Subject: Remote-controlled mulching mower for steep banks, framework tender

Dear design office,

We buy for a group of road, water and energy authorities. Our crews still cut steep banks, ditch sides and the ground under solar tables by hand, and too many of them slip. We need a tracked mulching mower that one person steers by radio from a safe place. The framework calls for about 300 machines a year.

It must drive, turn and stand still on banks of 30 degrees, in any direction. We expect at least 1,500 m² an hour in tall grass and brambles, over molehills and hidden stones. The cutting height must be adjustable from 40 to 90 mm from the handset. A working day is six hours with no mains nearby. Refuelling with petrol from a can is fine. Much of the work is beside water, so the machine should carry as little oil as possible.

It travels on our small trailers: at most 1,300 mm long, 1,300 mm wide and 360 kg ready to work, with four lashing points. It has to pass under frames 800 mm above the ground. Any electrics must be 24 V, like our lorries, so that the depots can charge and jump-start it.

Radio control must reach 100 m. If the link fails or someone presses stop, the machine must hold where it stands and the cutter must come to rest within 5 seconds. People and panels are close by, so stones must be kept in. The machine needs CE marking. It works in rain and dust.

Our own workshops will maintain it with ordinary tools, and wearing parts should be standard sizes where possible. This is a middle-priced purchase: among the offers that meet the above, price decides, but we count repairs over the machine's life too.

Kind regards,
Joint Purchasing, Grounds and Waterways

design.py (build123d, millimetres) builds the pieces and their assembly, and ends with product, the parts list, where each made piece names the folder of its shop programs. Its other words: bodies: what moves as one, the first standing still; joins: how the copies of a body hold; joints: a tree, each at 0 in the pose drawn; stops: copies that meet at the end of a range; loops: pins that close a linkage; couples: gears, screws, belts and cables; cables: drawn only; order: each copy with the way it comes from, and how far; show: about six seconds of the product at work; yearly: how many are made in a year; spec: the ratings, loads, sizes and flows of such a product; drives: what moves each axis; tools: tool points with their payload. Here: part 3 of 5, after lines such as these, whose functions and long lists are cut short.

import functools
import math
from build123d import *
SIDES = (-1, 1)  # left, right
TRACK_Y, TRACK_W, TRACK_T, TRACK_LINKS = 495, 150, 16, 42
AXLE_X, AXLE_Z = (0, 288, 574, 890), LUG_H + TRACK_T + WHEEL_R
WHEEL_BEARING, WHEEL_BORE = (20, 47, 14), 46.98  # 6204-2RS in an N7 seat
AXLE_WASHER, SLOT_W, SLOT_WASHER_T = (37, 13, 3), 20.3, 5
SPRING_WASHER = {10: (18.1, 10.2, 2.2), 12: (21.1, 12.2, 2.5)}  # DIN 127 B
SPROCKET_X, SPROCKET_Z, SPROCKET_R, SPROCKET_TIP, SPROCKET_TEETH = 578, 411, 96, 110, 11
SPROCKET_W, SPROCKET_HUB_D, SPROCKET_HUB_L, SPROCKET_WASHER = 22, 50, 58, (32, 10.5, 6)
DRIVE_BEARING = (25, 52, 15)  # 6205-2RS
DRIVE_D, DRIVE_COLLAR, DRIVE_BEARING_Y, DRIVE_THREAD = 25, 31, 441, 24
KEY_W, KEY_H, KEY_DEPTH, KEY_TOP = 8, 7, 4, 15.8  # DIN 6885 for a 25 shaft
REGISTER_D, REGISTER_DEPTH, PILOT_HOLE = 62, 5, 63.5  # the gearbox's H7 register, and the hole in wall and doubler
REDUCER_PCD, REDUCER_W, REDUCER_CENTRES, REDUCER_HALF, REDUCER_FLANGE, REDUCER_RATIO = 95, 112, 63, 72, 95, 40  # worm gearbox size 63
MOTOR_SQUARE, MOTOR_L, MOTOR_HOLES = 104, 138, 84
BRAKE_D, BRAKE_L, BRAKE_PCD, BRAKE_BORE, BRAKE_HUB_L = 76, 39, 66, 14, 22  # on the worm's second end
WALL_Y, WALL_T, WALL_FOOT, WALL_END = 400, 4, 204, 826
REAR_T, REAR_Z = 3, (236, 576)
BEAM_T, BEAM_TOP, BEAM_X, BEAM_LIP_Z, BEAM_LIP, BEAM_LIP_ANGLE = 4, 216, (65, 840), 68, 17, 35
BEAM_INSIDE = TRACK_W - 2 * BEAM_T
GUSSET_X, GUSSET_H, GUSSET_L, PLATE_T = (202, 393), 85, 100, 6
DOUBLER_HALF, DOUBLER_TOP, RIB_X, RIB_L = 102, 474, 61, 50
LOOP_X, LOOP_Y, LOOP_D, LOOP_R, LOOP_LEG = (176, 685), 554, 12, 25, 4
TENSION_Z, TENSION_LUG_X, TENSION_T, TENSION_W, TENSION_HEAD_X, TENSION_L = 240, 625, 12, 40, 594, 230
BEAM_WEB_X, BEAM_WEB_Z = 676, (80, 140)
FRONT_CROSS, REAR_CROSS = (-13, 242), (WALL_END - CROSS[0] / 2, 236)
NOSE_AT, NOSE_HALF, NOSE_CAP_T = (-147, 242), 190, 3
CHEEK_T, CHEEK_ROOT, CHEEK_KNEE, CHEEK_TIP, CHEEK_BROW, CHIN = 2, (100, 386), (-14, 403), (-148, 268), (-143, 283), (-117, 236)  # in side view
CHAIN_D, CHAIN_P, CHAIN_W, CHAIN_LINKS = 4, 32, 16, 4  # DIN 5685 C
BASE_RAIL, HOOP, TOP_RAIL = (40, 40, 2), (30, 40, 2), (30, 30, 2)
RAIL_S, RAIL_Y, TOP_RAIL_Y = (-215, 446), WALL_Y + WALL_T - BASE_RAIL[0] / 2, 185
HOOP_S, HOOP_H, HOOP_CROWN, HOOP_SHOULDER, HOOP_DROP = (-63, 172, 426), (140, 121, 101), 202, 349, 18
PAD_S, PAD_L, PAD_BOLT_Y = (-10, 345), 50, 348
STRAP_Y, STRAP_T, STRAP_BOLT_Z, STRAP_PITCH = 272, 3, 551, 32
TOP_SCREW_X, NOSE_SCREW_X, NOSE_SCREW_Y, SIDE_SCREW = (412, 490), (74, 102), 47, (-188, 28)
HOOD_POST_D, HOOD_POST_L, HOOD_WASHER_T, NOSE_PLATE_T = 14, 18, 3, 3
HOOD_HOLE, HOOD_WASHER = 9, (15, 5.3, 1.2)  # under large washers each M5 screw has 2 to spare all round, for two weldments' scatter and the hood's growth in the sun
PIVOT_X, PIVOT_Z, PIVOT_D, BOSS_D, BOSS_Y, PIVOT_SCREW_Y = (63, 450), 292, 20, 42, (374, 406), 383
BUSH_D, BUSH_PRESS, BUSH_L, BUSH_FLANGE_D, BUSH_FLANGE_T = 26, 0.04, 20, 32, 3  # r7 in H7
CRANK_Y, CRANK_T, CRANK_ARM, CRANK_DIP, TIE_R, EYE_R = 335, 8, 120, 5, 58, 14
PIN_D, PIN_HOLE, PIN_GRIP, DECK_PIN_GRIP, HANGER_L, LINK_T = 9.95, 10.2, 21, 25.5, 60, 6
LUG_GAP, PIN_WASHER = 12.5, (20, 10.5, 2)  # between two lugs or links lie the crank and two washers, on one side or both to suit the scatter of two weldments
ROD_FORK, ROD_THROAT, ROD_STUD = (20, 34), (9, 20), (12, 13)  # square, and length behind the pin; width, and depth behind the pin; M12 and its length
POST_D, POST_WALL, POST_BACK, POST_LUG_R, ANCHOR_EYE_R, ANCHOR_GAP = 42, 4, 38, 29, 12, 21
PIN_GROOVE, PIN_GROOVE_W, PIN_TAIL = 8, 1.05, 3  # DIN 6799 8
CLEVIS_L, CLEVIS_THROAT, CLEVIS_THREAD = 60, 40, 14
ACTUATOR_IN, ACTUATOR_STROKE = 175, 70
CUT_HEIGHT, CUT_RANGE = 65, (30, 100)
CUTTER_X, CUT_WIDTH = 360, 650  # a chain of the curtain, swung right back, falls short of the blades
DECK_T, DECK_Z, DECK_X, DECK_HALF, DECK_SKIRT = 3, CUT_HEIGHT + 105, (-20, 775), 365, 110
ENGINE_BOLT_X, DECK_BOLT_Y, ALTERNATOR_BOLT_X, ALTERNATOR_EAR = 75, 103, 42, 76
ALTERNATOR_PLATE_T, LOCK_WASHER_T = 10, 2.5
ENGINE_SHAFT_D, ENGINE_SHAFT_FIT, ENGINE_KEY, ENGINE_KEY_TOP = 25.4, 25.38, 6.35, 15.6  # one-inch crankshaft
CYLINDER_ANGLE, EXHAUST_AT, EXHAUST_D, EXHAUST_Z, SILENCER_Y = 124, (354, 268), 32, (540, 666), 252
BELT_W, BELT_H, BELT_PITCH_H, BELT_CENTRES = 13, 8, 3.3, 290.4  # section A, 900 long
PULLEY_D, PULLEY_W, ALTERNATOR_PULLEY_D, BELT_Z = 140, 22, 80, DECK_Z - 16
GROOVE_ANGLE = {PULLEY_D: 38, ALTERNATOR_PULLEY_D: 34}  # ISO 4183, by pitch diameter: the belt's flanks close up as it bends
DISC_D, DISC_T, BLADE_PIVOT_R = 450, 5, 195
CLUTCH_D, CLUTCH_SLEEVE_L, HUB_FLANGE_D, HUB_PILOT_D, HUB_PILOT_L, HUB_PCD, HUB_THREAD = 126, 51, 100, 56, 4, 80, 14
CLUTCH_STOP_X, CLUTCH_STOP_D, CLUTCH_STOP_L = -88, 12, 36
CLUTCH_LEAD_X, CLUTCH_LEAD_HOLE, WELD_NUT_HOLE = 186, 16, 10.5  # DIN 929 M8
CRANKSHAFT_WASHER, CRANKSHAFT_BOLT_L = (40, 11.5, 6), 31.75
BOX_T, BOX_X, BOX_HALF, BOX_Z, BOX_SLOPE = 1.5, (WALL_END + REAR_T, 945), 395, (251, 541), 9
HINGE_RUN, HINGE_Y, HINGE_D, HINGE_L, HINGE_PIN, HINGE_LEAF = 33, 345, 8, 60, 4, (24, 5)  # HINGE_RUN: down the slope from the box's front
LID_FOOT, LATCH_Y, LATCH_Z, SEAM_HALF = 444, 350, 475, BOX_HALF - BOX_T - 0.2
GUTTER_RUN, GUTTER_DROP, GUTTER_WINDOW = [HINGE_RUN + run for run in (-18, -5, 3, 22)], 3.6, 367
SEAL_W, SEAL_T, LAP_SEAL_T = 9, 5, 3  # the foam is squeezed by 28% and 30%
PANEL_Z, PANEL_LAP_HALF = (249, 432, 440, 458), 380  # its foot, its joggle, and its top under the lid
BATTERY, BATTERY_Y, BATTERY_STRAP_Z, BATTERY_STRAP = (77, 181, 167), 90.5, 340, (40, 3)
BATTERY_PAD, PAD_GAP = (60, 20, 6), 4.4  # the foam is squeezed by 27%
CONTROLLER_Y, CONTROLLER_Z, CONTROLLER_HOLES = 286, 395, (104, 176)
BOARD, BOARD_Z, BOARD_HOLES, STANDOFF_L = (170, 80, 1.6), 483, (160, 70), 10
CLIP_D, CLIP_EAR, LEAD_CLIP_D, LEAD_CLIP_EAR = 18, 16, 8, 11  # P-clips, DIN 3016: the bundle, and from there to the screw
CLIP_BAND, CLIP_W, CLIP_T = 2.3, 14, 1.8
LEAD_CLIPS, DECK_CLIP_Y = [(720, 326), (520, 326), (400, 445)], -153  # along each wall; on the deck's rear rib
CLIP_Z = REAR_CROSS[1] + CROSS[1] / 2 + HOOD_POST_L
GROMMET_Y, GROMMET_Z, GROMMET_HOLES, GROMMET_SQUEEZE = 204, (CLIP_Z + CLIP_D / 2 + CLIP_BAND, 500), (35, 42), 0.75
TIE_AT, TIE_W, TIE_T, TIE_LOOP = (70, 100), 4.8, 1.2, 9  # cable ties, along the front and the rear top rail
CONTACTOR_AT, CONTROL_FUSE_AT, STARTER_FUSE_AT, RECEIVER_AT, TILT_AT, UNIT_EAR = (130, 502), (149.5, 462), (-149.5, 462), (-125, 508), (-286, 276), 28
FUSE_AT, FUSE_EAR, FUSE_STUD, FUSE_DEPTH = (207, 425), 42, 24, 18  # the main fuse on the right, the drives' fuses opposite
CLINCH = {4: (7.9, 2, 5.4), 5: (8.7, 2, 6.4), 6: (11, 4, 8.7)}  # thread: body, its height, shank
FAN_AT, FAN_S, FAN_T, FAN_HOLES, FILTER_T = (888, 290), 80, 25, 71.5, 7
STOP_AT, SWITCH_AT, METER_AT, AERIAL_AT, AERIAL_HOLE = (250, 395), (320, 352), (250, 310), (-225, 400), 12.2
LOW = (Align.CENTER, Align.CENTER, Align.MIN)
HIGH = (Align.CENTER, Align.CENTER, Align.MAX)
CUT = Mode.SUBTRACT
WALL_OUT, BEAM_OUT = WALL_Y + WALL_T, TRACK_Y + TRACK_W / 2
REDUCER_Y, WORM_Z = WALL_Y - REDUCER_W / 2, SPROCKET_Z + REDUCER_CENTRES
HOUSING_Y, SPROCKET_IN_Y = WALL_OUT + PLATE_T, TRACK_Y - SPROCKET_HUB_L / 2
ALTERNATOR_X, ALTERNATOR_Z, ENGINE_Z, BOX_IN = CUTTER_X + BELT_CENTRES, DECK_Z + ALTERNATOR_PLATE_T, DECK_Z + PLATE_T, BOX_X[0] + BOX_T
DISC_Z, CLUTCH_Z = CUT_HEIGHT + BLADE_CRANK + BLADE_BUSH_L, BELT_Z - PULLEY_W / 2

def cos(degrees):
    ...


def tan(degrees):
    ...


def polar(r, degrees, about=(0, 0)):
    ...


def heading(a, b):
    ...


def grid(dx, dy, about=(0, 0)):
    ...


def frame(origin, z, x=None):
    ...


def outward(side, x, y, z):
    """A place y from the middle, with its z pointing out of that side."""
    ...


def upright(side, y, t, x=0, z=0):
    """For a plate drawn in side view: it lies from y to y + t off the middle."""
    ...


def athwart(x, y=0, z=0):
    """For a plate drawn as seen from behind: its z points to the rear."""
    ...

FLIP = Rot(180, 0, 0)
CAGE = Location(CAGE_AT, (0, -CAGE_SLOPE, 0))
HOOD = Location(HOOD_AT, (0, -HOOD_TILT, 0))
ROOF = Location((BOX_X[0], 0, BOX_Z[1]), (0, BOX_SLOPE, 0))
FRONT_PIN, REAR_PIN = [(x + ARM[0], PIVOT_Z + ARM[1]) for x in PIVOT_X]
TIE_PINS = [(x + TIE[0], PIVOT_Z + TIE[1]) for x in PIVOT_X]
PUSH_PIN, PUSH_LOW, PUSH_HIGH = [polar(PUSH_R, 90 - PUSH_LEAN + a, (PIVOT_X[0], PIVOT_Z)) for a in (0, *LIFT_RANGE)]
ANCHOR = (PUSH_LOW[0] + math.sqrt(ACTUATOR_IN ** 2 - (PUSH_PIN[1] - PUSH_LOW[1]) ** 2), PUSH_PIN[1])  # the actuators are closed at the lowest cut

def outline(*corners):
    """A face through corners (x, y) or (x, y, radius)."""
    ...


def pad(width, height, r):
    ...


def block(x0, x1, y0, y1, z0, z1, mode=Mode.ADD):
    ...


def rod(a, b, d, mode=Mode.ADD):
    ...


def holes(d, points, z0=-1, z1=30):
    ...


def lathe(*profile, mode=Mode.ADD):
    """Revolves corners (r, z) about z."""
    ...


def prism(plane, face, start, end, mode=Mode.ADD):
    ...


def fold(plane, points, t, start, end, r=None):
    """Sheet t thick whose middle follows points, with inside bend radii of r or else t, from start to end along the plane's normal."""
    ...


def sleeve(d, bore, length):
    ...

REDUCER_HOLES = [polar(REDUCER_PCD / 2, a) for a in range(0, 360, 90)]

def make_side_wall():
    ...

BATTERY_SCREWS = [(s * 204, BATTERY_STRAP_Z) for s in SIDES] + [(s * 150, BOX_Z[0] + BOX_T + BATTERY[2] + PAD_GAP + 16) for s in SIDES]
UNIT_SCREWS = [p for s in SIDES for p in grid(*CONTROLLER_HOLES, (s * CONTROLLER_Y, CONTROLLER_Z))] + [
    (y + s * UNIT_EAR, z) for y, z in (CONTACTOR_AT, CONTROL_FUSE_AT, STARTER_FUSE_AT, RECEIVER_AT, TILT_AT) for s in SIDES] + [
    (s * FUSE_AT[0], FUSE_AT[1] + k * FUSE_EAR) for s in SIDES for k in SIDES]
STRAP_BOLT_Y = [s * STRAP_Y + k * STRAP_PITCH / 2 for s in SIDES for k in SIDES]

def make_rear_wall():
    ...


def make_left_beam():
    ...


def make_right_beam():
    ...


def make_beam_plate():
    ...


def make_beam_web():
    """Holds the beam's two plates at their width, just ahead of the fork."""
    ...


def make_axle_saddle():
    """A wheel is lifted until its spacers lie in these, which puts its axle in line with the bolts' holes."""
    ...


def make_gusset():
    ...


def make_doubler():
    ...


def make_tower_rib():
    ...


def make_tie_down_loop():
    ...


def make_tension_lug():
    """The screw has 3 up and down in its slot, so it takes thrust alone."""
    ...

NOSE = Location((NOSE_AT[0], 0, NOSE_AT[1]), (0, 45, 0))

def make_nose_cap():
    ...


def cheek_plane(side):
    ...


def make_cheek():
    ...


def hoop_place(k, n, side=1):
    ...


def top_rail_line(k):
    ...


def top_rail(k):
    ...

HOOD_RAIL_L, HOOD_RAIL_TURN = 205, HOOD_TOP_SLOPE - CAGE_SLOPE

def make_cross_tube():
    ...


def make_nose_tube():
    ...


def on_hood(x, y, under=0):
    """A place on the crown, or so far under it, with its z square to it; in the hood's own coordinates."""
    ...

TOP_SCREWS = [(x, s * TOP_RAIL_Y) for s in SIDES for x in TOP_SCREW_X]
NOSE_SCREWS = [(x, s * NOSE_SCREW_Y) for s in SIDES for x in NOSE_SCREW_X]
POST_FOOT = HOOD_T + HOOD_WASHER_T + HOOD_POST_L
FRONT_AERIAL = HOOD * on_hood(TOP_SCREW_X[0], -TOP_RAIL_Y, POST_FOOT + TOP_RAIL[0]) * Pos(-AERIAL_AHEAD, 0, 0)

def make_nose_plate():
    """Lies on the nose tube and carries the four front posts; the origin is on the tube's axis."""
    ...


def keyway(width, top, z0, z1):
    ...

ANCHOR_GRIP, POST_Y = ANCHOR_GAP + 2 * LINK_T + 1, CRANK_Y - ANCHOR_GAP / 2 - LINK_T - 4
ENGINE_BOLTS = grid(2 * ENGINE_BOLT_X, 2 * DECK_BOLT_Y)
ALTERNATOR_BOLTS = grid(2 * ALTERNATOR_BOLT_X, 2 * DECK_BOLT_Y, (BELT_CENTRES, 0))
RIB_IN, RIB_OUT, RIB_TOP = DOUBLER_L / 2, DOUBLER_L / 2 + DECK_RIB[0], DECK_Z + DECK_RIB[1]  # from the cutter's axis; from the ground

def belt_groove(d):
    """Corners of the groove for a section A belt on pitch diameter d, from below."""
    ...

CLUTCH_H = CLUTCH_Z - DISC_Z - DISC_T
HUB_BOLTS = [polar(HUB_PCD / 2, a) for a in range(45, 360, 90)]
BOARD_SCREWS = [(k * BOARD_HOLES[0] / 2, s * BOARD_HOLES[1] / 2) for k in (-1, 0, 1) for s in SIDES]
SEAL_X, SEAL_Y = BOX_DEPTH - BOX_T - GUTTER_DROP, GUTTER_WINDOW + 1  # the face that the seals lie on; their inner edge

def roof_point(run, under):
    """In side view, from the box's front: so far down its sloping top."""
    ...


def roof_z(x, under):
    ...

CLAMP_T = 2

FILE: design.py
def make_battery_strap():
    wide, t = BATTERY_STRAP
    y, x = BATTERY_Y + BATTERY[1] / 2 + PAD_GAP + t / 2, BATTERY[0] + PAD_GAP + t / 2
    with BuildPart() as strap:
        fold(Plane.XY, [(t / 2, -y - 28), (t / 2, -y), (x, -y), (x, y), (t / 2, y), (t / 2, y + 28)], t, -wide / 2, wide / 2)
        for y, _ in BATTERY_SCREWS[:2]:
            rod((-1, y, 0), (t + 1, y, 0), 6.6, CUT)
    return strap.part


def make_battery_clamp():
    t = CLAMP_T
    with BuildPart() as clamp:
        fold(Plane.XZ, [(t / 2, 25), (t / 2, t / 2), (30, t / 2)], t, -165, 165)
        block(-1, t + 1, -BOARD[0] / 2 - 10, BOARD[0] / 2 + 10, 14, 30, CUT)  # clears the board's standoffs
        for y, _ in BATTERY_SCREWS[2:]:
            rod((-1, y, 16), (3, y, 16), 6.6, CUT)
    return clamp.part


def make_control_board():
    with BuildPart() as board:
        with BuildSketch():
            RectangleRounded(*BOARD[:2], 3)
        extrude(amount=BOARD[2])
        holes(3.2, BOARD_SCREWS)
    return board.part


# ---------------------------------------------------------------- standard parts

# thread: across flats, head height, nut height, lock nut height
HEXAGON = {4: (7, 2.8, 3.2, 5), 5: (8, 3.5, 4.7, 6.2), 6: (10, 4, 5.2, 7), 8: (13, 5.3, 6.8, 9.2), 10: (16, 6.4, 8.4, 11.4), 11.1: (16, 7, 0, 0), 12: (18, 7.5, 10.8, 14.4), 16: (24, 10, 14.8, 19.6)}


def hexagon(flats, z0, z1):
    r, edge = flats / 2, min(0.07 * flats, (z1 - z0) / 4)
    lathe((0, z0), (0.95 * r, z0), (1.2 * r, z0 + edge), (1.2 * r, z1 - edge), (0.95 * r, z1), (0, z1))
    prism(Plane.XY, Face(Wire.make_polygon([polar(r / cos(30), a) for a in range(0, 360, 60)])), z0, z1, Mode.INTERSECT)


def socket(flats, top, depth):
    prism(Plane.XY, Face(Wire.make_polygon([polar(flats / 2 / cos(30), a) for a in range(0, 360, 60)])), top - depth, top + 1, CUT)


def shank(d, length):
    lathe((0, -length), (d / 2 - 0.5, -length), (d / 2, 0.5 - length), (d / 2, 0), (0, 0))


@functools.cache
def bolt(d, length):
    with BuildPart() as part:
        hexagon(HEXAGON[d][0], 0, HEXAGON[d][1])
        shank(d, length)
    return part.part


@functools.cache
def cap_screw(d, length):
    r, key = {4: (3.5, 3), 5: (4.25, 4), 8: (6.5, 6), 10: (8, 8)}[d]
    with BuildPart() as part:
        lathe((0, 0), (r, 0), (r, 0.9 * d), (r - 0.1 * d, d), (0, d))
        socket(key, d, 0.55 * d)
        shank(d, length)
    return part.part


@functools.cache
def button_screw(d, length):
    head, high, key = {3: (5.7, 1.65, 2), 4: (7.6, 2.2, 2.5), 5: (9.5, 2.75, 3), 6: (10.5, 3.3, 4), 10: (17.5, 5.5, 6)}[d]
    with BuildPart() as part:
        lathe((0, 0), (head / 2, 0), (head / 2, 0.15 * high), (0.38 * head, 0.75 * high, 0.8 * high), (0.22 * head, high), (0, high))
        socket(key, high, 0.6 * high)
        shank(d, length)
    return part.part


def countersunk_screw(d, length, head):
    with BuildPart() as part:
        lathe((0, 0), (head / 2, 0), (0, -head / 2))
        shank(d, length)
        socket(8, 0, 4.3)
    return part.part


def set_screw(d, length):
    with BuildPart() as part:
        shank(d, length)
        socket(d / 2, 0, d / 2)
    return part.part


@functools.cache
def nut(d, locking=False):
    flats, _, high, collar = HEXAGON[d]
    with BuildPart() as part:
        hexagon(flats, 0, high)
        if locking:
            lathe((0, high), (0.47 * flats, high), (0.4 * flats, collar), (0, collar))
        holes(d, [(0, 0)])
    return part.part


def weld_nut():
    """DIN 929 M8; its collar centres it in the hole."""
    with BuildPart() as part:
        hexagon(14, 0, 6.5)
        rod((0, 0, -0.9), (0, 0, 0), WELD_NUT_HOLE - 0.1)
        holes(8, [(0, 0)])
    return part.part


def spring_washer(d):
    """Drawn as pressed flat."""
    outside, _, t = SPRING_WASHER[d]
    with BuildPart() as ring:
        add(sleeve(*SPRING_WASHER[d]))
        block(-0.4, 0.4, -outside, 0, 0, t, CUT)
    return ring.part


def bearing_rings(size):
    bore, outside, width = size
    return sleeve(bore + 8.6, bore, width), sleeve(outside, bore + 8.8, width)


def circlip(clip):
    r = clip[0] / 2
    with BuildPart() as ring:
        with BuildSketch():
            Circle(r)
            with Locations((0, -0.9)):
                Circle(r - 3.6, mode=CUT)
            with GridLocations(12, 0, 2, 1):
                with Locations((0, 4 - r)):
                    Circle(3)
                    Circle(1.25, mode=CUT)
            Rectangle(7, 2 * r, align=(Align.CENTER, Align.MAX), mode=CUT)
        extrude(amount=clip[1])
    return ring.part


def shaft_circlip(clip):
    r = clip[0] / 2
    with BuildPart() as ring:
        with BuildSketch():
            with Locations((0, 0.6)):
                Circle(r + 2.4)
            with GridLocations(6, 0, 2, 1):
                with Locations((0, -r - 2)):
                    Circle(2.4)
                    Circle(1, mode=CUT)
            Circle(r, mode=CUT)
            Rectangle(1.5, 2 * r, align=(Align.CENTER, Align.MAX), mode=CUT)
        extrude(amount=clip[1])
    return ring.part


def e_clip():
    with BuildPart() as clip:
        add(sleeve(16, PIN_GROOVE, 1))
        prism(Plane.XY, outline((0, -3.4), (3, -3.4), (9, -5.5), (9, 5.5), (3, 3.4), (0, 3.4)), 0, 1, CUT)
    return clip.part


def key(width, height, length):
    """Lies along z, with its underside on x = 0."""
    with BuildPart() as part:
        with BuildSketch(Plane((0, 0, 0), (0, 0, 1), (1, 0, 0))):
            SlotOverall(length, width)
        extrude(amount=height)
    return part.part


def flanged_bush():
    r, end = (BUSH_D + BUSH_PRESS) / 2, BUSH_FLANGE_T - BUSH_L
    with BuildPart() as bush:
        lathe((PIVOT_D / 2, end), (r - 0.6, end), (r, end + 0.6), (r, 0),
              (BUSH_FLANGE_D / 2, 0), (BUSH_FLANGE_D / 2, BUSH_FLANGE_T), (PIVOT_D / 2, BUSH_FLANGE_T))
    return bush.part


def rivet_nut():
    with BuildPart() as part:
        lathe((2.5, -12), (3.45, -12), (3.45, 0), (5, 0), (5, 1), (2.8, 1), (2.8, -6.5), (2.5, -6.5))
    return part.part


@functools.cache
def clinch_nut(d):
    body, high, neck = CLINCH[d]
    with BuildPart() as part:
        lathe((d / 2, -0.9), (neck / 2, -0.9), (neck / 2, 0), (body / 2, 0), (body / 2, high), (d / 2, high))
    return part.part


def p_clip(d, ear):
    """The bundle runs along y."""
    z = d / 2 + CLIP_BAND
    ends = (0, -CLIP_W / 2, z), (0, CLIP_W / 2, z)
    with BuildPart() as clip:
        rod(*ends, 2 * z - 0.2)
        block(0, ear + 6, -6, 6, 0, CLIP_T)
        rod(*ends, d, CUT)
        holes(5.3, [(ear, 0)])
    return clip.part


def foam(length, width, t):
    """Drawn as thick as it is before it is squeezed."""
    with BuildPart() as strip:
        Box(width, length, t, align=HIGH)
    return strip.part


def side_seal():
    """Lies along a leg of the gutter, from the front seal to the panel's top."""
    x, under = SEAL_X + SEAL_T / 2, BOX_T + GUTTER_DROP - SEAL_T / 2
    with BuildPart() as strip:
        fold(Plane.XZ, [roof_point(GUTTER_RUN[3] - 1, under), (x, roof_z(x, under)), (x, PANEL_Z[3])], SEAL_T, -SEAL_W / 2, SEAL_W / 2, 2 * BOX_T)
    return strip.part


def panel_seal():
    """Along the panel's foot and up its sides."""
    with BuildPart() as strip:
        block(-SEAL_Y - SEAL_W, SEAL_Y + SEAL_W, PANEL_Z[0], PANEL_Z[1] - 1, -SEAL_T, 0)
        block(-SEAL_Y, SEAL_Y, PANEL_Z[0] + SEAL_W, PANEL_Z[1], -SEAL_T, 0, CUT)
    return strip.part


def clevis():
    """DIN 71752 G 10 x 40; the pin lies along y."""
    with BuildPart() as fork:
        block(-10, 10, -10, 10, -12, CLEVIS_THROAT + 8)
        chamfer(fork.edges().filter_by(Axis.Y).group_by(Axis.Z)[0], 5)
        rod((0, 0, CLEVIS_THROAT + 8), (0, 0, CLEVIS_L), 18)
        block(-11, 11, -5, 5, -13, CLEVIS_THROAT, CUT)
        rod((0, -11, 0), (0, 11, 0), 10, CUT)
        holes(10, [(0, 0)], CLEVIS_THROAT - 1, CLEVIS_L)
    return fork.part


def chain():
    r = (CHAIN_W - CHAIN_D) / 2
    side = (CHAIN_P + CHAIN_D) / 2 - r
    with BuildPart() as link:
        with BuildLine(Plane.XZ):
            Line((-r, -side), (-r, side))
            ThreePointArc((-r, side), (0, side + r), (r, side))
            Line((r, side), (r, -side))
            ThreePointArc((r, -side), (0, -side - r), (-r, -side))
        with BuildSketch(Plane.XY.offset(-side)):
            with Locations((-r, 0)):
                Circle(CHAIN_D / 2)
        sweep()
    return Part([Location((0, 0, -CHAIN_P / 2 - k * (CHAIN_P - 0.02)), (0, 0, 90 * (k % 2))) * link.part.solid() for k in range(CHAIN_LINKS)])


def grommet(hole, wall, leads):
    """It is squeezed in the hole, and grips each lead."""
    r, lip = hole / 2 + GROMMET_SQUEEZE, hole / 2 + (2 if len(leads) > 1 else 1.5)
    with BuildPart() as plug:
        lathe((0, -3), (lip - 1.5, -3), (lip, -1), (lip, 0), (r, 0), (r, wall), (lip, wall), (lip, wall + 3, 1), (0, wall + 3))  # the lower lip is pushed through
        for x, y, d in leads:
            holes(d, [(x, y)], -3, wall + 3)
    return plug.part


# ---------------------------------------------------------------- bought units, all

WORM_R, WORM_WHEEL_R, MOTOR_SHAFT_D = 14.5, 48, 19
MOTOR_SCREWS = grid(MOTOR_HOLES, MOTOR_HOLES, (0, REDUCER_CENTRES))
BRAKE_SCREWS = [polar(BRAKE_PCD / 2, a) for a in (60, 180, 300)]
BRAKE_SEAT = [polar(BRAKE_PCD / 2, a, (0, REDUCER_CENTRES)) for a in range(0, 360, 60)]  # for a brake of either hand

def reducer_case():
    """The origin is on the output axis, in the middle; the worm lies above it, along x."""
    h, w, c = REDUCER_HALF, REDUCER_W / 2, REDUCER_CENTRES
    with BuildPart() as case:
        prism(Plane.XZ, outline((-h, -h, 6), (h, -h, 6), (h, c + 38, 6), (-h, c + 38, 6)), 4.5 - w, w - 4.5)
        for y in range(-36, 37, 12):
            if abs(y) < 20:
                block(-h, 5 - h, y - 4, y + 4, -h + 14, c - 42, CUT)  # cooling ribs
            block(-h + 16, h - 16, y - 4, y + 4, c + 30, c + 38, CUT)
        rod((0, -w, 0), (0, w, 0), 110)
        rod((h, 0, c), (REDUCER_FLANGE, 0, c), 74)
        rod((-h, 0, c), (10 - h, 0, c), BRAKE_D - 1)
        prism(Plane.YZ, outline(*[(y * MOTOR_SQUARE / 2, c + z * MOTOR_SQUARE / 2, 8) for y, z in ((-1, -1), (1, -1), (1, 1), (-1, 1))]), REDUCER_FLANGE - 14, REDUCER_FLANGE)
        rod((0, -w, 0), (0, w, 0), 40.2, CUT)
        rod((0, -17, 0), (0, 17, 0), 2 * WORM_WHEEL_R + 4, CUT)
        rod((-62, 0, c), (REDUCER_FLANGE, 0, c), 2 * WORM_R + 0.2, CUT)
        rod((-h, 0, c), (-62, 0, c), BRAKE_BORE + 0.2, CUT)
        for y, z in BRAKE_SEAT:
            rod((-h, y, z), (8 - h, y, z), 4, CUT)
        for s in SIDES:
            rod((0, s * w, 0), (0, s * (w - REGISTER_DEPTH), 0), REGISTER_D, CUT)
            for x, z in REDUCER_HOLES:
                rod((x, s * w, z), (x, s * (w - 16), z), 8, CUT)
            rod((-h, s * 30, 0), (14 - h, s * 30, 0), 8, CUT)
        for y, z in MOTOR_SCREWS:
            rod((REDUCER_FLANGE, y, z), (REDUCER_FLANGE - 14, y, z), 8, CUT)
    return case.part


def worm_wheel():
    with BuildPart() as wheel:
        Cylinder(20, REDUCER_W)
        Cylinder(WORM_WHEEL_R, 30)
        Cylinder(DRIVE_D / 2, REDUCER_W, mode=CUT)
        for s in SIDES:
            lathe((0, s * REDUCER_W / 2), (DRIVE_D / 2 + 1, s * REDUCER_W / 2), (0, s * (REDUCER_W - DRIVE_D - 2) / 2), mode=CUT)  # lead-in
        keyway(KEY_W, KEY_TOP, -REDUCER_W, REDUCER_W)
    return wheel.part


def worm():
    """z = 0 is the motor's flange; the keyed socket takes the motor's shaft, and the keyed second end the brake."""
    face = -REDUCER_FLANGE - REDUCER_HALF
    with BuildPart() as part:
        rod((0, 0, -REDUCER_FLANGE - 61.5), (0, 0, -3), 2 * WORM_R)
        rod((0, 0, face - BRAKE_HUB_L), (0, 0, -40), BRAKE_BORE)
        block(0, 9, -2.5, 2.5, face - BRAKE_HUB_L + 2, face - 2)
        holes(MOTOR_SHAFT_D, [(0, 0)], -40, 0)
        keyway(6, 12.2, -40, 0)
    return part.part


def brake_body():
    """Friction flange, armature, springs and coil, under a dust cover; z = 0 is on the gearbox."""
    r = BRAKE_D / 2
    with BuildPart() as body:
        lathe((12.5, 0), (r, 0), (r, BRAKE_L - 1), (r - 1, BRAKE_L), (0, BRAKE_L), (0, BRAKE_HUB_L + 2), (12.5, BRAKE_HUB_L + 2), (12.5, 10), (29, 10), (29, 4), (12.5, 4))
        holes(4.3, BRAKE_SCREWS, 0, BRAKE_L)
    return body.part


def brake_rotor():
    """Drawn released."""
    with BuildPart() as rotor:
        lathe((BRAKE_BORE / 2, 1), (12, 1), (12, 4.1), (28, 4.1), (28, 9.9), (12, 9.9), (12, BRAKE_HUB_L), (BRAKE_BORE / 2, BRAKE_HUB_L))
        keyway(5, 9.3, 0, BRAKE_HUB_L)
    return rotor.part


def motor_stator():
    half, cut = MOTOR_SQUARE / 2, 31
    with BuildPart() as motor:
        prism(Plane.XY, outline(*[(x * half, y * half, 8) for x, y in ((-1, -1), (1, -1), (1, 1), (-1, 1))]), 0, 10)
        corners = [(half - cut, -half), (half, cut - half), (half, half - cut), (half - cut, half)]
        prism(Plane.XY, outline(*corners, *[(-x, -y) for x, y in corners]), 10, MOTOR_L)
        with PolarLocations(half, 4):
            with GridLocations(0, 8, 1, 5):
                with Locations((0, 0, 20)):
                    Box(5, 4, MOTOR_L - 44, align=LOW, mode=CUT)  # fins
        block(half - 4, half + 16, -20, 20, 66, 114)  # lead box
        holes(9, grid(MOTOR_HOLES, MOTOR_HOLES), 0, 10)
        holes(MOTOR_SHAFT_D + 1.2, [(0, 0)], 0, MOTOR_L - 12)
        holes(56, [(0, 0)], 24, MOTOR_L - 34)
    return motor.part


def motor_rotor():
    with BuildPart() as rotor:
        lathe((0, -40), (MOTOR_SHAFT_D / 2, -40), (MOTOR_SHAFT_D / 2, 0), (10, 0), (10, 24.5), (27.5, 24.5), (27.5, MOTOR_L - 34.5), (10, MOTOR_L - 34.5), (10, MOTOR_L - 13), (0, MOTOR_L - 13))
        block(0, 12, -3, 3, -37, -7)
    return rotor.part


def actuator_housing():
    """The origin is the rear pin, along y; the rod points to +z and the motor lies at -x."""
    top = ACTUATOR_IN - ROD_FORK[1] - 1
    with BuildPart() as housing:
        with BuildSketch(Plane.XY.offset(14)):
            with Locations((-19, 0)):
                SlotCenterToCenter(38, 44)
        extrude(amount=30)
        fillet(housing.edges().group_by(Axis.Z)[0] + housing.edges().group_by(Axis.Z)[-1], 2.5)
        prism(Plane.XZ, outline((-10, -11, 9), (10, -11, 9), (10, 14), (-10, 14)), -10, 10)
        rod((0, -11, 0), (0, 11, 0), PIN_HOLE, CUT)
        rod((0, 0, 44), (0, 0, top), 33)
        rod((0, 0, top - 14), (0, 0, top), 36)
        rod((-38, 0, 44), (-38, 0, 112), 34)
        rod((-36, 0, 4), (-36, 0, 14), 10)  # cable gland
        holes(20.3, [(0, 0)], 42, top)
    return housing.part


def actuator_rod():
    end, (thread, length) = ACTUATOR_IN - ROD_FORK[1], ROD_STUD
    with BuildPart() as part:
        lathe((0, 42), (10, 42), (10, end), (thread / 2, end), (thread / 2, end + length - 1), (thread / 2 - 1, end + length), (0, end + length))
    return part.part


# The engine's parts share one origin: the middle of its foot.
ENGINE_H, CYLINDER_Z, SHAFT_END = 194, 112, -80
SHAFT_SHOULDER = BELT_Z + PULLEY_W / 2 - ENGINE_Z
CYLINDER = Plane((0, 0, CYLINDER_Z), x_dir=(*polar(1, CYLINDER_ANGLE + 90), 0), z_dir=(*polar(1, CYLINDER_ANGLE), 0))
FUEL_PUMP, PUMP_PORT, CARBURETTOR = (-130, 0, 130), 36, CYLINDER.from_local_coords((79, 30, 196))
STARTER, DIPSTICK = (-30, -148), (146, -92)


@functools.cache
def engine_block():
    with BuildPart() as engine:
        lathe((0, 0), (104, 0), (124, 22, 10), (124, 58), (128, 58), (128, 68), (114, 68), (112, ENGINE_H, 16), (0, ENGINE_H))
        for x, y in ENGINE_BOLTS:
            rod((x, y, 0), (x, y, 40), 34)
        prism(CYLINDER, pad(104, 104, 30), 90, 232)
        for z in range(122, 222, 12):
            prism(CYLINDER, pad(132, 132, 18), z, z + 4)  # cooling fins
        prism(CYLINDER, pad(118, 124, 14), 226, 272)  # head
        prism(CYLINDER, pad(92, 100, 22), 272, 298)  # rocker cover
        rod((*polar(96, heading((0, 0), DIPSTICK)), 40), (*DIPSTICK, 100), 22)
        rod((*DIPSTICK, 96), (*DIPSTICK, 176), 24)  # oil filler
        holes(35.2, [(0, 0)], 0, ENGINE_H)
        holes(10, ENGINE_BOLTS, 0, 26)
    return engine.part


def crankshaft():
    """With its flywheel and cooling fan."""
    r = ENGINE_SHAFT_FIT / 2
    with BuildPart() as shaft:
        lathe((0, SHAFT_END + 30), (5.55, SHAFT_END + 30), (5.55, SHAFT_END), (r - 1, SHAFT_END), (r, SHAFT_END + 1), (r, SHAFT_SHOULDER), (17.5, SHAFT_SHOULDER),
              (17.5, ENGINE_H + 0.5), (112, ENGINE_H + 0.5), (112, ENGINE_H + 42), (30, ENGINE_H + 42), (26, ENGINE_H + 84), (0, ENGINE_H + 84))
        with PolarLocations(86, 14):
            with Locations(Location((0, 0, ENGINE_H + 42), (0, 0, 25))):
                Box(48, 3, 40, align=LOW)
        add(Pos(ENGINE_SHAFT_D / 2 - 3.6, 0, ENGINE_KEY_Z) * key(ENGINE_KEY, ENGINE_KEY, ENGINE_KEY_L), mode=CUT)
    return shaft.part


ENGINE_KEY_L, ENGINE_KEY_Z = 60, (SHAFT_END + SHAFT_SHOULDER) / 2


def engine_shroud():
    z = ENGINE_H
    with BuildPart() as shroud:
        lathe((0, z - 6), (150, z - 6), (148, z + 92, 24), (108, z + 100), (102, z + 126, 10), (0, z + 130))
        prism(CYLINDER, outline((-70, 66), (70, 66), (64, 150, 22), (-64, 150, 22)), 122, 262)  # duct over the cylinder
        lathe((0, z - 20), (112, z - 20), (112, z), (144, z), (142, z + 88, 20), (104, z + 96), (98, z + 122, 8), (0, z + 126), mode=CUT)
        with BuildSketch(Plane.XY.offset(z + 110)):
            for r in (40, 56, 72, 88):
                for a in range(0, 360, 60):
                    SlotArc(CenterArc((0, 0), r, a + 9, 42), 8)  # air inlet
        extrude(amount=30, mode=CUT)
    return shroud.part


def starter():
    with BuildPart() as motor:
        rod((*STARTER, 70), (*STARTER, ENGINE_H - 6), 70)
        fillet(motor.edges().sort_by(Axis.Z)[0], 8)
        rod((STARTER[0] - 48, STARTER[1] - 6, 120), (STARTER[0] - 48, STARTER[1] - 6, 170), 32)  # solenoid
    return motor.part


def air_cleaner():
    with BuildPart() as cleaner:
        face = CARBURETTOR - CYLINDER.x_dir * 13
        rod(face, face + CYLINDER.x_dir * 26, 40)  # carburettor
        rod(face + CYLINDER.x_dir * 26, face + CYLINDER.x_dir * 62, 92)
        fillet(cleaner.edges().filter_by(GeomType.CIRCLE).sort_by_distance(face)[-1], 10)
    return cleaner.part


def fuel_pump():
    """Screwed to the crankcase, whose pulses work its diaphragm."""
    x, y, z = FUEL_PUMP
    with BuildPart() as pump:
        rod((x + 10, y, z), (x - 12, y, z), 52)
        fillet(pump.edges().sort_by(Axis.X)[0], 4)
        rod((x + 10, y, z), (-100, y, z), 24)
        rod((x, y - PUMP_PORT, z), (x, y + PUMP_PORT, z), 6)  # hose barbs
        add(engine_block(), mode=CUT)
    return pump.part


def fuel_tank():
    with BuildPart() as tank:
        block(-180, 60, -282, -110, ENGINE_H - 6, ENGINE_H + 104)
        fillet(tank.edges(), 22)
        lathe((0, ENGINE_H - 6), (150, ENGINE_H - 6), (148, ENGINE_H + 110), (0, ENGINE_H + 110), mode=CUT)
        rod((5, -232, ENGINE_H + 100), (5, -232, ENGINE_H + 124), 56)  # cap
    return tank.part


def silencer():
    x, y, top = EXHAUST_AT[0] - CUTTER_X, EXHAUST_AT[1], EXHAUST_Z[0] - ENGINE_Z
    ribs = [(r, z + dz) for z in range(236, top - 36, 8) for r, dz in ((22, 0), (22, 4), (19, 4), (19, 8))]
    with BuildPart() as can:
        add(turned((0, 54), (42, 54, 6), (42, 226, 6), (0, 226)).moved(Pos(x, SILENCER_Y)))
        add(turned((12.5, 226), (19, 226), (19, 236), *ribs, (19, top - 22), (EXHAUST_D / 2, top - 22), (EXHAUST_D / 2, top), (14.4, top), (14.4, top + 30), (12.5, top + 30)).moved(Pos(x, y)))
        holes(25, [(x, y)], 200, 226)
        port = CYLINDER.from_local_coords((-59, 0, 250))
        rod(port, port - CYLINDER.x_dir * 12, 32)
        rod(port - CYLINDER.x_dir * 8, (x, SILENCER_Y, CYLINDER_Z), 30)  # header
    return can.part


# The clutch's parts share one origin: its top, under the pulley. The coil draws the armature up to the rotor; without current, springs press it down on the field's brake ring.
def clutch_field():
    r = CLUTCH_D / 2
    with BuildPart() as field:
        lathe((17.6, -1.5), (r, -1.5, 2), (r, -46, 2), (HUB_FLANGE_D / 2 + 1, -46), (HUB_FLANGE_D / 2 + 1, -43), (r - 4, -43), (r - 4, -27.5), (17.6, -27.5))
        prism(Plane.XY, outline((-50, -24), (-50, 24), (CLUTCH_STOP_X - 15, 14, 8), (CLUTCH_STOP_X - 15, -14, 8)), -9, -4)
        with BuildSketch(Plane.XY.offset(-9)):
            with Locations((CLUTCH_STOP_X, 0)):
                SlotCenterToCenter(4, CLUTCH_STOP_D + 1.5)
        extrude(amount=5, mode=CUT)
    return field.part


def clutch_rotor():
    bore, r = ENGINE_SHAFT_D / 2, CLUTCH_D / 2 - 5
    with BuildPart() as rotor:
        lathe((bore + 0.8, 0), (17.5, 0), (17.5, -28), (r, -28), (r, -34), (17.5, -34), (17.5, -CLUTCH_SLEEVE_L), (bore, -CLUTCH_SLEEVE_L), (bore, -0.8))
        keyway(ENGINE_KEY, ENGINE_KEY_TOP, -CLUTCH_SLEEVE_L, 0)
    return rotor.part


def clutch_hub():
    """The armature and its flange, which run on a bearing on the rotor's sleeve."""
    r, flange, pilot, hollow, end = CLUTCH_D / 2 - 5, HUB_FLANGE_D / 2, HUB_PILOT_D / 2, CRANKSHAFT_WASHER[0] / 2 + 1, -CLUTCH_H - HUB_PILOT_L
    with BuildPart() as hub:
        lathe((17.6, -34), (r, -34), (r, -42.5), (flange, -42.5), (flange, -CLUTCH_H), (pilot, -CLUTCH_H), (pilot, end + 1), (pilot - 1, end), (hollow, end),
              (hollow, 0.5 - CLUTCH_SLEEVE_L), (17.6, 0.5 - CLUTCH_SLEEVE_L))
        holes(10, HUB_BOLTS, -CLUTCH_H, HUB_THREAD - CLUTCH_H)
    return hub.part


def pipe_clamp():
    with BuildPart() as band:
        Cylinder(EXHAUST_D / 2 + 1.5, 32)
        block(0, EXHAUST_D / 2 + 14, -6, 6, -9, 9)
        rod((EXHAUST_D / 2 + 8, -14, 0), (EXHAUST_D / 2 + 8, 12, 0), 10)
        Cylinder(EXHAUST_D / 2, 32, mode=CUT)
    return band.part


ALTERNATOR_H, ALTERNATOR_FOOT = 130, 8.5


def alternator_stator():
    with BuildPart() as stator:
        lathe((8.6, 0), (60, 0, 4), (62, 44), (58, 44), (58, 76), (62, 76), (60, ALTERNATOR_H, 12), (0, ALTERNATOR_H), (0, 112), (8.6, 112), (8.6, 96), (44, 96), (44, 24), (8.6, 24))
        with PolarLocations(60, 12, 15):
            with Locations((0, 0, 28), (0, 0, 98)):
                Box(8, 9, 24, mode=CUT)  # vents
        for s in SIDES:
            prism(Plane.XY, outline((-16, s * 50), (16, s * 50), (12, s * (ALTERNATOR_EAR + 12), 10), (-12, s * (ALTERNATOR_EAR + 12), 10)), 0, ALTERNATOR_FOOT)
            rod((24, s * 20, ALTERNATOR_H), (24, s * 20, ALTERNATOR_H + 14), 8)  # terminals
        holes(9, [(0, s * ALTERNATOR_EAR) for s in SIDES])
    return stator.part


def alternator_rotor():
    z, top = BELT_Z - ALTERNATOR_Z, ALTERNATOR_PULLEY_D / 2 + BELT_PITCH_H
    with BuildPart() as rotor:
        lathe((0, z - 10), (top, z - 10), *[(r, z + dz) for r, dz in belt_groove(ALTERNATOR_PULLEY_D)], (top, z + 10), (8.5, z + 10), (8.5, 24.5), (43.5, 24.5), (43.5, 95.5), (8.5, 95.5), (8.5, 111), (0, 111))
    return rotor.part


def v_belt():
    """It lies on the flanks of each groove."""
    a = math.degrees(math.acos((PULLEY_D - ALTERNATOR_PULLEY_D) / 2 / BELT_CENTRES))
    centre = {PULLEY_D: (0, 0), ALTERNATOR_PULLEY_D: (BELT_CENTRES, 0)}

    def section(d, b):
        low = BELT_W / 2 - BELT_H * tan(GROOVE_ANGLE[d] / 2)
        plane = Plane((*polar(d / 2, b, centre[d]), 0), x_dir=(*polar(1, b), 0), z_dir=(*polar(1, b - 90), 0))
        return plane * outline((BELT_PITCH_H, -BELT_W / 2), (BELT_PITCH_H, BELT_W / 2), (BELT_PITCH_H - BELT_H, low), (BELT_PITCH_H - BELT_H, -low))

    with BuildPart() as belt:
        for d, start, wrap, end in ((PULLEY_D, a, 360 - 2 * a, -a), (ALTERNATOR_PULLEY_D, -a, 2 * a, a)):
            revolve(section(d, start), Axis((*centre[d], 0), (0, 0, 1)), wrap)
            loft([section(pulley, end) for pulley in centre], ruled=True)
    return belt.part


def battery():
    deep, wide, high = BATTERY
    with BuildPart() as case:
        block(0, deep, -wide / 2, wide / 2, 0, high)
        chamfer(case.edges(), 2)
        for s in SIDES:
            rod((60, s * 70, high), (60, s * 70, high + 8), 14)
    return case.part


def controller():
    with BuildPart() as case:
        block(-60, 60, -95, 95, 0, 4)
        block(-60, 60, -80, 80, 4, 48)
        with GridLocations(10, 0, 11, 1):
            with Locations((0, -14, 48)):
                Box(5, 132, 16, mode=CUT)  # fins
        with GridLocations(20, 0, 5, 1):
            with Locations((0, 68, 48)):
                Cylinder(4, 6, align=LOW)  # battery and phase terminals
        holes(4.5, grid(*CONTROLLER_HOLES))
    return case.part


def module(width, height, depth, ear=UNIT_EAR, studs=(-11, 11)):
    """A cased unit with two fixing ears."""
    with BuildPart() as case:
        prism(Plane.XY, pad(2 * ear + 12, 14, 5), 0, 3)
        prism(Plane.XY, pad(width, height, min(width, height) / 4), 0, depth)
        for x in studs:
            rod((x, 0, depth), (x, 0, depth + 8), 7)  # terminals
        holes(4.5, [(s * ear, 0) for s in SIDES])
    return case.part


def fan_frame():
    with BuildPart() as part:
        for z in (0, FAN_T - 4):
            prism(Plane.XY, pad(FAN_S, FAN_S, 3.5), z, z + 4)
        Cylinder(FAN_S / 2 - 0.2, FAN_T, align=LOW)
        holes(76.4, [(0, 0)])
        Cylinder(17.5, 3, align=LOW)
        with PolarLocations(0, 2, 45, 180):
            Box(78, 4, 3, align=LOW)
        holes(4.3, grid(FAN_HOLES, FAN_HOLES))
    return part.part


def fan_rotor():
    with BuildPart() as rotor:
        rod((0, 0, 3.3), (0, 0, FAN_T - 0.5), 35)
        with PolarLocations(25.5, 7):
            with Locations(Location((0, 0, 14), (50, 0, 0))):
                Box(22, 18, 1.2)
    return rotor.part


def filter_frame():
    """A grille that holds the mat against the floor's slots."""
    with BuildPart() as part:
        prism(Plane.XY, pad(FAN_S + 2, FAN_S + 2, 4), 0, FILTER_T)
        prism(Plane.XY, pad(66, 66, 8), 0, FILTER_T - 2, CUT)
        with GridLocations(20, 20, 3, 3):
            Box(18, 18, FILTER_T, align=LOW, mode=CUT)
        holes(4.3, grid(FAN_HOLES, FAN_HOLES))
    return part.part


def filter_mat():
    with BuildPart() as mat:
        extrude(pad(66, 66, 8), FILTER_T - 2)
    return mat.part


def panel_nut(d):
    with BuildPart() as part:
        hexagon(d + 5, 0, 4)
        holes(d, [(0, 0)])
    return part.part


def turned(*profile):
    with BuildPart() as part:
        lathe(*profile)
    return part.part


def puck_aerial():
    return turned((0, -12), (6, -12), (6, 0), (22, 0), (20, 15, 6), (0, 15))


def contact_block():
    with BuildPart() as part:
        block(-15, 15, -15, 15, -19, -13)
        block(-10, 10, -19, 19, -47, -19)
    return part.part


def switch_key():
    with BuildPart() as knob:
        Cylinder(9, 8, align=LOW)
        prism(Plane.YZ, outline((-9, 8), (9, 8), (22, 14), (22, 24, 4), (-22, 24, 4), (-22, 14)), -4, 4)
    return knob.part


LATCH_L, LATCH_CAM = 9, 33


def latch_barrel():
    with BuildPart() as barrel:
        Cylinder(9.5, LATCH_L, align=HIGH)
        Box(19, 16, 2 * LATCH_L, mode=Mode.INTERSECT)
        lathe((0, 0), (11.5, 0), (11.5, 2), (10.5, 3), (0, 3))
        holes(13.1, [(0, 0)], -LATCH_L)
    return barrel.part


def latch_knob():
    with BuildPart() as knob:
        lathe((0, -LATCH_L - 0.2), (6.5, -LATCH_L - 0.2), (6.5, 3.2), (10, 3.2), (10, 8), (0, 8))
        prism(Plane.YZ, outline((-10, 8), (10, 8), (11.5, 23, 4), (-11.5, 23, 4)), -3, 3)
    return knob.part


def latch_cam():
    root, tip = -LATCH_L - 0.2, -2 * BOX_T - GUTTER_DROP
    with BuildPart() as cam:
        prism(Plane.XZ, outline((-8, root - 2), (17, root - 2), (22, tip - 2), (LATCH_CAM, tip - 2), (LATCH_CAM, tip), (21, tip), (16, root), (-8, root)), -7, 7)
        for s in SIDES:
            prism(Plane.YZ, outline((s * 2, tip), (s * 7, tip - 1.6), (s * 7, tip)), 20, LATCH_CAM, CUT)  # ramps draw the lid onto its seal
        rod((0, 0, root - 5), (0, 0, root - 2), 8)
    return cam.part


def cable_tie():
    """Round a top rail, which lies along x, and the sleeves under it."""
    def loop(t):
        y, r = TOP_RAIL[0] / 2 + t, 3 + t
        return outline((-y, -y - TIE_LOOP, r), (y, -y - TIE_LOOP, r), (y, y, r), (-y, y, r))
    low = -TOP_RAIL[0] / 2 - TIE_LOOP
    with BuildPart() as tie:
        prism(Plane.YZ, loop(TIE_T), -TIE_W / 2, TIE_W / 2)
        block(-4, 4, -4, 4, low - 6, low)
        block(-TIE_W / 2, TIE_W / 2, -TIE_T / 2, TIE_T / 2, low - 14, low)
        prism(Plane.YZ, loop(0), -5, 5, CUT)
    return tie.part


def hinge_half(moving):
    """The pin lies along y. The lid's knuckle sits between the roof's two, so it can't slide off."""
    r, end, middle, (long, thick) = HINGE_D / 2, HINGE_L / 2, HINGE_L / 4, HINGE_LEAF
    with BuildPart() as half:
        if moving:
            rod((0, -middle, 0), (0, middle, 0), HINGE_D)
            block(1, long, -middle, middle, -r, thick - r)
            block(r + 1, long, -end, end, -r, thick - r)
        else:
            rod((0, -end, 0), (0, end, 0), HINGE_D)
            block(-12, -1, -end, end, -r, 1.2 - r)
            block(-r - 3, r, -middle - 0.3, middle + 0.3, -r, r, CUT)
        rod((0, -end, 0), (0, end, 0), HINGE_PIN + (0.15 if moving else -0.03), CUT)
    return half.part


# ---------------------------------------------------------------- assembly

HINGE_AT = (ROOF * Pos(HINGE_RUN, 0, HINGE_D / 2)).position
DECK = Pos(CUTTER_X, 0, DECK_Z)
ENGINE = Pos(CUTTER_X, 0, ENGINE_Z)
DECK_CLIP_X, BOX_WALL = CUTTER_X + (RIB_IN + RIB_OUT) / 2, REAR_T + BOX_T
X, Y, Z = Vector(1, 0, 0), Vector(0, 1, 0), Vector(0, 0, 1)


def on_top_rail(k, side):
    (s, h), _ = top_rail_line(k)
    return CAGE * Location((s, side * TOP_RAIL_Y, h), (0, -top_rail(k)[2], 0))


if __name__ == "__main__":
    wheels = [outward(s, x, TRACK_Y, AXLE_Z) for s in SIDES for x in AXLE_X]
    wheel_ends = [w * turn for w in wheels for turn in (FLIP, Location())]  # inboard, outboard
    road_ends, idler_ends = wheel_ends[:6] + wheel_ends[8:14], wheel_ends[6:8] + wheel_ends[14:]
    drives = [outward(s, SPROCKET_X, 0, SPROCKET_Z) for s in SIDES]
    reducers = [Pos(SPROCKET_X, s * REDUCER_Y, SPROCKET_Z) for s in SIDES]
    motors = [frame((SPROCKET_X + REDUCER_FLANGE, s * REDUCER_Y, WORM_Z), X, -Y * s) for s in SIDES]
    brakes = [frame((SPROCKET_X - REDUCER_HALF, s * REDUCER_Y, WORM_Z), -X, -Y * s) for s in SIDES]
    stays = [frame((SPROCKET_X - REDUCER_HALF, s * WALL_Y, SPROCKET_Z), (0, 0, -s), X) for s in SIDES]
    pivots = [outward(s, x, 0, PIVOT_Z) * Rot(0, 0, -90 * s) for x in PIVOT_X for s in SIDES]  # their x points up
    pin_places = [FRONT_PIN, REAR_PIN, (REAR_PIN[0], REAR_PIN[1] - HANGER_L), PUSH_PIN]
    deck_pins = [frame((x, s * (CRANK_Y - DECK_PIN_GRIP / 2), z), -Y * s, -Z) for x, z in pin_places for s in SIDES]
    pin_washers = [outward(s, x, CRANK_Y + k * spread / 4 - PIN_WASHER[2] / 2, z) for (x, z), spread in zip(pin_places, [LUG_GAP + CRANK_T] * 3 + [DECK_PIN_GRIP + ROD_FORK[0]]) for s in SIDES for k in SIDES]
    pins = [frame((x, s * (CRANK_Y - PIN_GRIP / 2), z), -Y * s, -Z) for x, z in TIE_PINS for s in SIDES]
    anchors = [frame((ANCHOR[0], s * (CRANK_Y + ANCHOR_GRIP / 2), ANCHOR[1]), Y * s, -Z) for s in SIDES]
    posts = [outward(s, ANCHOR[0] + POST_BACK, 0, ANCHOR[1]) for s in SIDES]
    aerials = [athwart(BOX_X[1], *AERIAL_AT), FRONT_AERIAL]
    clevises = [frame((x, s * CRANK_Y, z), X * way, Z) for s in SIDES for (x, z), way in zip(TIE_PINS, (1, -1))]
    actuators = [frame((ANCHOR[0], s * CRANK_Y, ANCHOR[1]), -X, -Z) for s in SIDES]
    blades = [Pos(CUTTER_X, 0, CUT_HEIGHT) * Rot(0, 0, a) * Pos(BLADE_PIVOT_R, 0, 0) for a in (0, 180)]
    clutch = Pos(CUTTER_X, 0, CLUTCH_Z)
    shaft_end = clutch * Pos(0, 0, -CLUTCH_SLEEVE_L) * FLIP
    hood_screws = [HOOD * on_hood(*p) for p in NOSE_SCREWS + TOP_SCREWS]
    side_screws = [CAGE * outward(s, SIDE_SCREW[0], 0, SIDE_SCREW[1]) for s in SIDES]
    pads = [CAGE * Pos(at, s * PAD_BOLT_Y, 0) * Rot(0, 0, 90 - 90 * s) for at in PAD_S for s in SIDES]
    strap_bolts = [CAGE * athwart(RAIL_S[1] + STRAP_T, y, BASE_RAIL[1] / 2) for y in STRAP_BOLT_Y]
    latches = [frame((BOX_X[1], s * LATCH_Y, LATCH_Z), X, Y * s) for s in SIDES]
    hinges = [ROOF * Pos(HINGE_RUN, s * HINGE_Y, HINGE_D / 2) for s in SIDES]
    cheeks = [Location(cheek_plane(s)) * Pos(0, 0, min(s, 0) * CHEEK_T) for s in SIDES]
    clips = [frame((REAR_CROSS[0], s * (GROMMET_Y + CLIP_EAR), CLIP_Z), Z, Y * s) for s in SIDES] + [frame((DECK_CLIP_X, DECK_CLIP_Y - CLIP_EAR, RIB_TOP + HOOD_POST_L), Z, -Y)]
    lead_clips = [frame((x, s * (WALL_Y - HOOD_POST_L), z - LEAD_CLIP_EAR), -Y * s, -Z) for s in SIDES for x, z in LEAD_CLIPS]
    under_deck = DECK * Pos(0, 0, -DECK_T)
    engine_bolts = [under_deck * Pos(*p) * FLIP for p in ENGINE_BOLTS]
    disc_bolts = [Pos(CUTTER_X + x, y, DISC_Z) * FLIP for x, y in HUB_BOLTS]
    alternator_bolts = [Pos(ALTERNATOR_X, s * ALTERNATOR_EAR, ALTERNATOR_Z + ALTERNATOR_FOOT) for s in SIDES]
    plate_bolts = [DECK * Pos(*p, ALTERNATOR_PLATE_T) for p in ALTERNATOR_BOLTS]
    battery_top = BOX_Z[0] + BOX_T + BATTERY[2]
    battery_pads = ([frame((BOX_IN + BATTERY[0] + PAD_GAP, s * BATTERY_Y, BATTERY_STRAP_Z), X, Z) for s in SIDES]
                    + [frame((BOX_IN + BATTERY[0] / 2, s * (BATTERY[1] + PAD_GAP), BATTERY_STRAP_Z), Y * s, Z) for s in SIDES]
                    + [Pos(BOX_IN + 18, s * BATTERY_Y, battery_top + PAD_GAP) for s in SIDES])
    hood_rail = CAGE.inverse() * HOOD * on_hood(TOP_SCREW_X[0], 0, POST_FOOT + TOP_RAIL[0] / 2)
    hood_rail_end = HOOP_S[0] - HOOP[1] / 2
    hood_rail_h = hood_rail.position.Z + (hood_rail_end - hood_rail.position.X) * tan(HOOD_RAIL_TURN)

    def along_cage(s, y, h, angle):
        return CAGE * upright(1, y, 0, s, h) * Rot(0, 0, angle)

    def tension(x):
        return [athwart(x, s * TRACK_Y, TENSION_Z) for s in SIDES]

    def copies(piece, places):
        return [place * piece for place in places]

    def lifted(places, z, turn=Location()):
        return [place * Pos(0, 0, z) * turn for place in places]

    def hoops(n, which):
        return [hoop_place(k, n, s) for k in which for s in SIDES]

    wheel_inner, wheel_outer = bearing_rings(WHEEL_BEARING)
    drive_inner, drive_outer = bearing_rings(DRIVE_BEARING)
    axle_heads = lifted(road_ends, TRACK_W / 2 + AXLE_WASHER[2]) + lifted(idler_ends, TRACK_W / 2 + SLOT_WASHER_T)
    sprocket_heads = lifted(drives, SPROCKET_IN_Y + SPROCKET_HUB_L + SPROCKET_WASHER[2])

    lower_seals, upper_seals = [[frame((WALL_END + BOX_WALL * (s < 0), s * GROMMET_Y, z), X * s, Y * s) for s in SIDES] for z in GROMMET_Z]
    rubber_washer = sleeve(HOOD_WASHER[0], 5.2, HOOD_WASHER_T)
    twin_holder = module(2 * FUSE_EAR - 12, 24, FUSE_DEPTH, FUSE_EAR, (-FUSE_STUD, 0, FUSE_STUD))
    panel = BOX_X[1]

    assembly = Compound(children=[
        *copies(make_side_wall(), [upright(s, WALL_Y, WALL_T) for s in SIDES]),  # Side wall
        athwart(WALL_END) * make_rear_wall(),  # Rear wall-1
        *copies(clinch_nut(4), [athwart(WALL_END, *p) * FLIP for p in UNIT_SCREWS]),  # Unit nut
        *copies(clinch_nut(6), [athwart(WALL_END, *p) * FLIP for p in BATTERY_SCREWS]),  # Battery nut
        *copies(make_cross_tube(), [Location((x, -WALL_Y, z), (0, 0, 90)) for x, z in (FRONT_CROSS, REAR_CROSS)]),  # Cross tube
        Location() * make_left_beam(),  # Left beam-1
        Location() * make_right_beam(),  # Right beam-1
        *copies(make_beam_plate(), [upright(s, BEAM_OUT - TRACK_W, BEAM_T) for s in SIDES]),  # Beam plate
        *copies(make_beam_web(), [athwart(BEAM_WEB_X, s * TRACK_Y) for s in SIDES]),  # Beam web
        *copies(make_axle_saddle(), [upright(s, TRACK_Y + k * (BEAM_INSIDE - BEAM_T) / 2 - BEAM_T / 2, BEAM_T, x, AXLE_Z) for s in SIDES for k in SIDES for x in AXLE_X[:3]]),  # Axle saddle
        *copies(make_gusset(), [frame((x - s * PLATE_T / 2, s * WALL_OUT, BEAM_TOP), X * s, Y * s) for s in SIDES for x in GUSSET_X]),  # Gusset
        *copies(make_doubler(), [upright(s, WALL_OUT, PLATE_T, SPROCKET_X, SPROCKET_Z) for s in SIDES]),  # Doubler
        *copies(make_tower_rib(), [frame((SPROCKET_X + k * RIB_X - s * PLATE_T / 2, s * HOUSING_Y, BEAM_TOP), X * s, Y * s) for s in SIDES for k in SIDES]),  # Tower rib
        *copies(make_tie_down_loop(), [Pos(x, s * LOOP_Y, BEAM_TOP) for s in SIDES for x in LOOP_X]),  # Tie-down loop
        *copies(make_tension_lug(), tension(TENSION_LUG_X)),  # Tension lug
        NOSE * Location((0, -NOSE_HALF, 0), (0, 0, 90)) * make_nose_tube(),  # Nose tube-1
        *copies(make_nose_cap(), [upright(s, NOSE_HALF, NOSE_CAP_T, *NOSE_AT) for s in SIDES]),  # Nose cap
        Pos(NOSE_AT[0], 0, NOSE_AT[1]) * make_nose_plate(),  # Nose plate-1
        *copies(make_cheek(), cheeks),  # Cheek
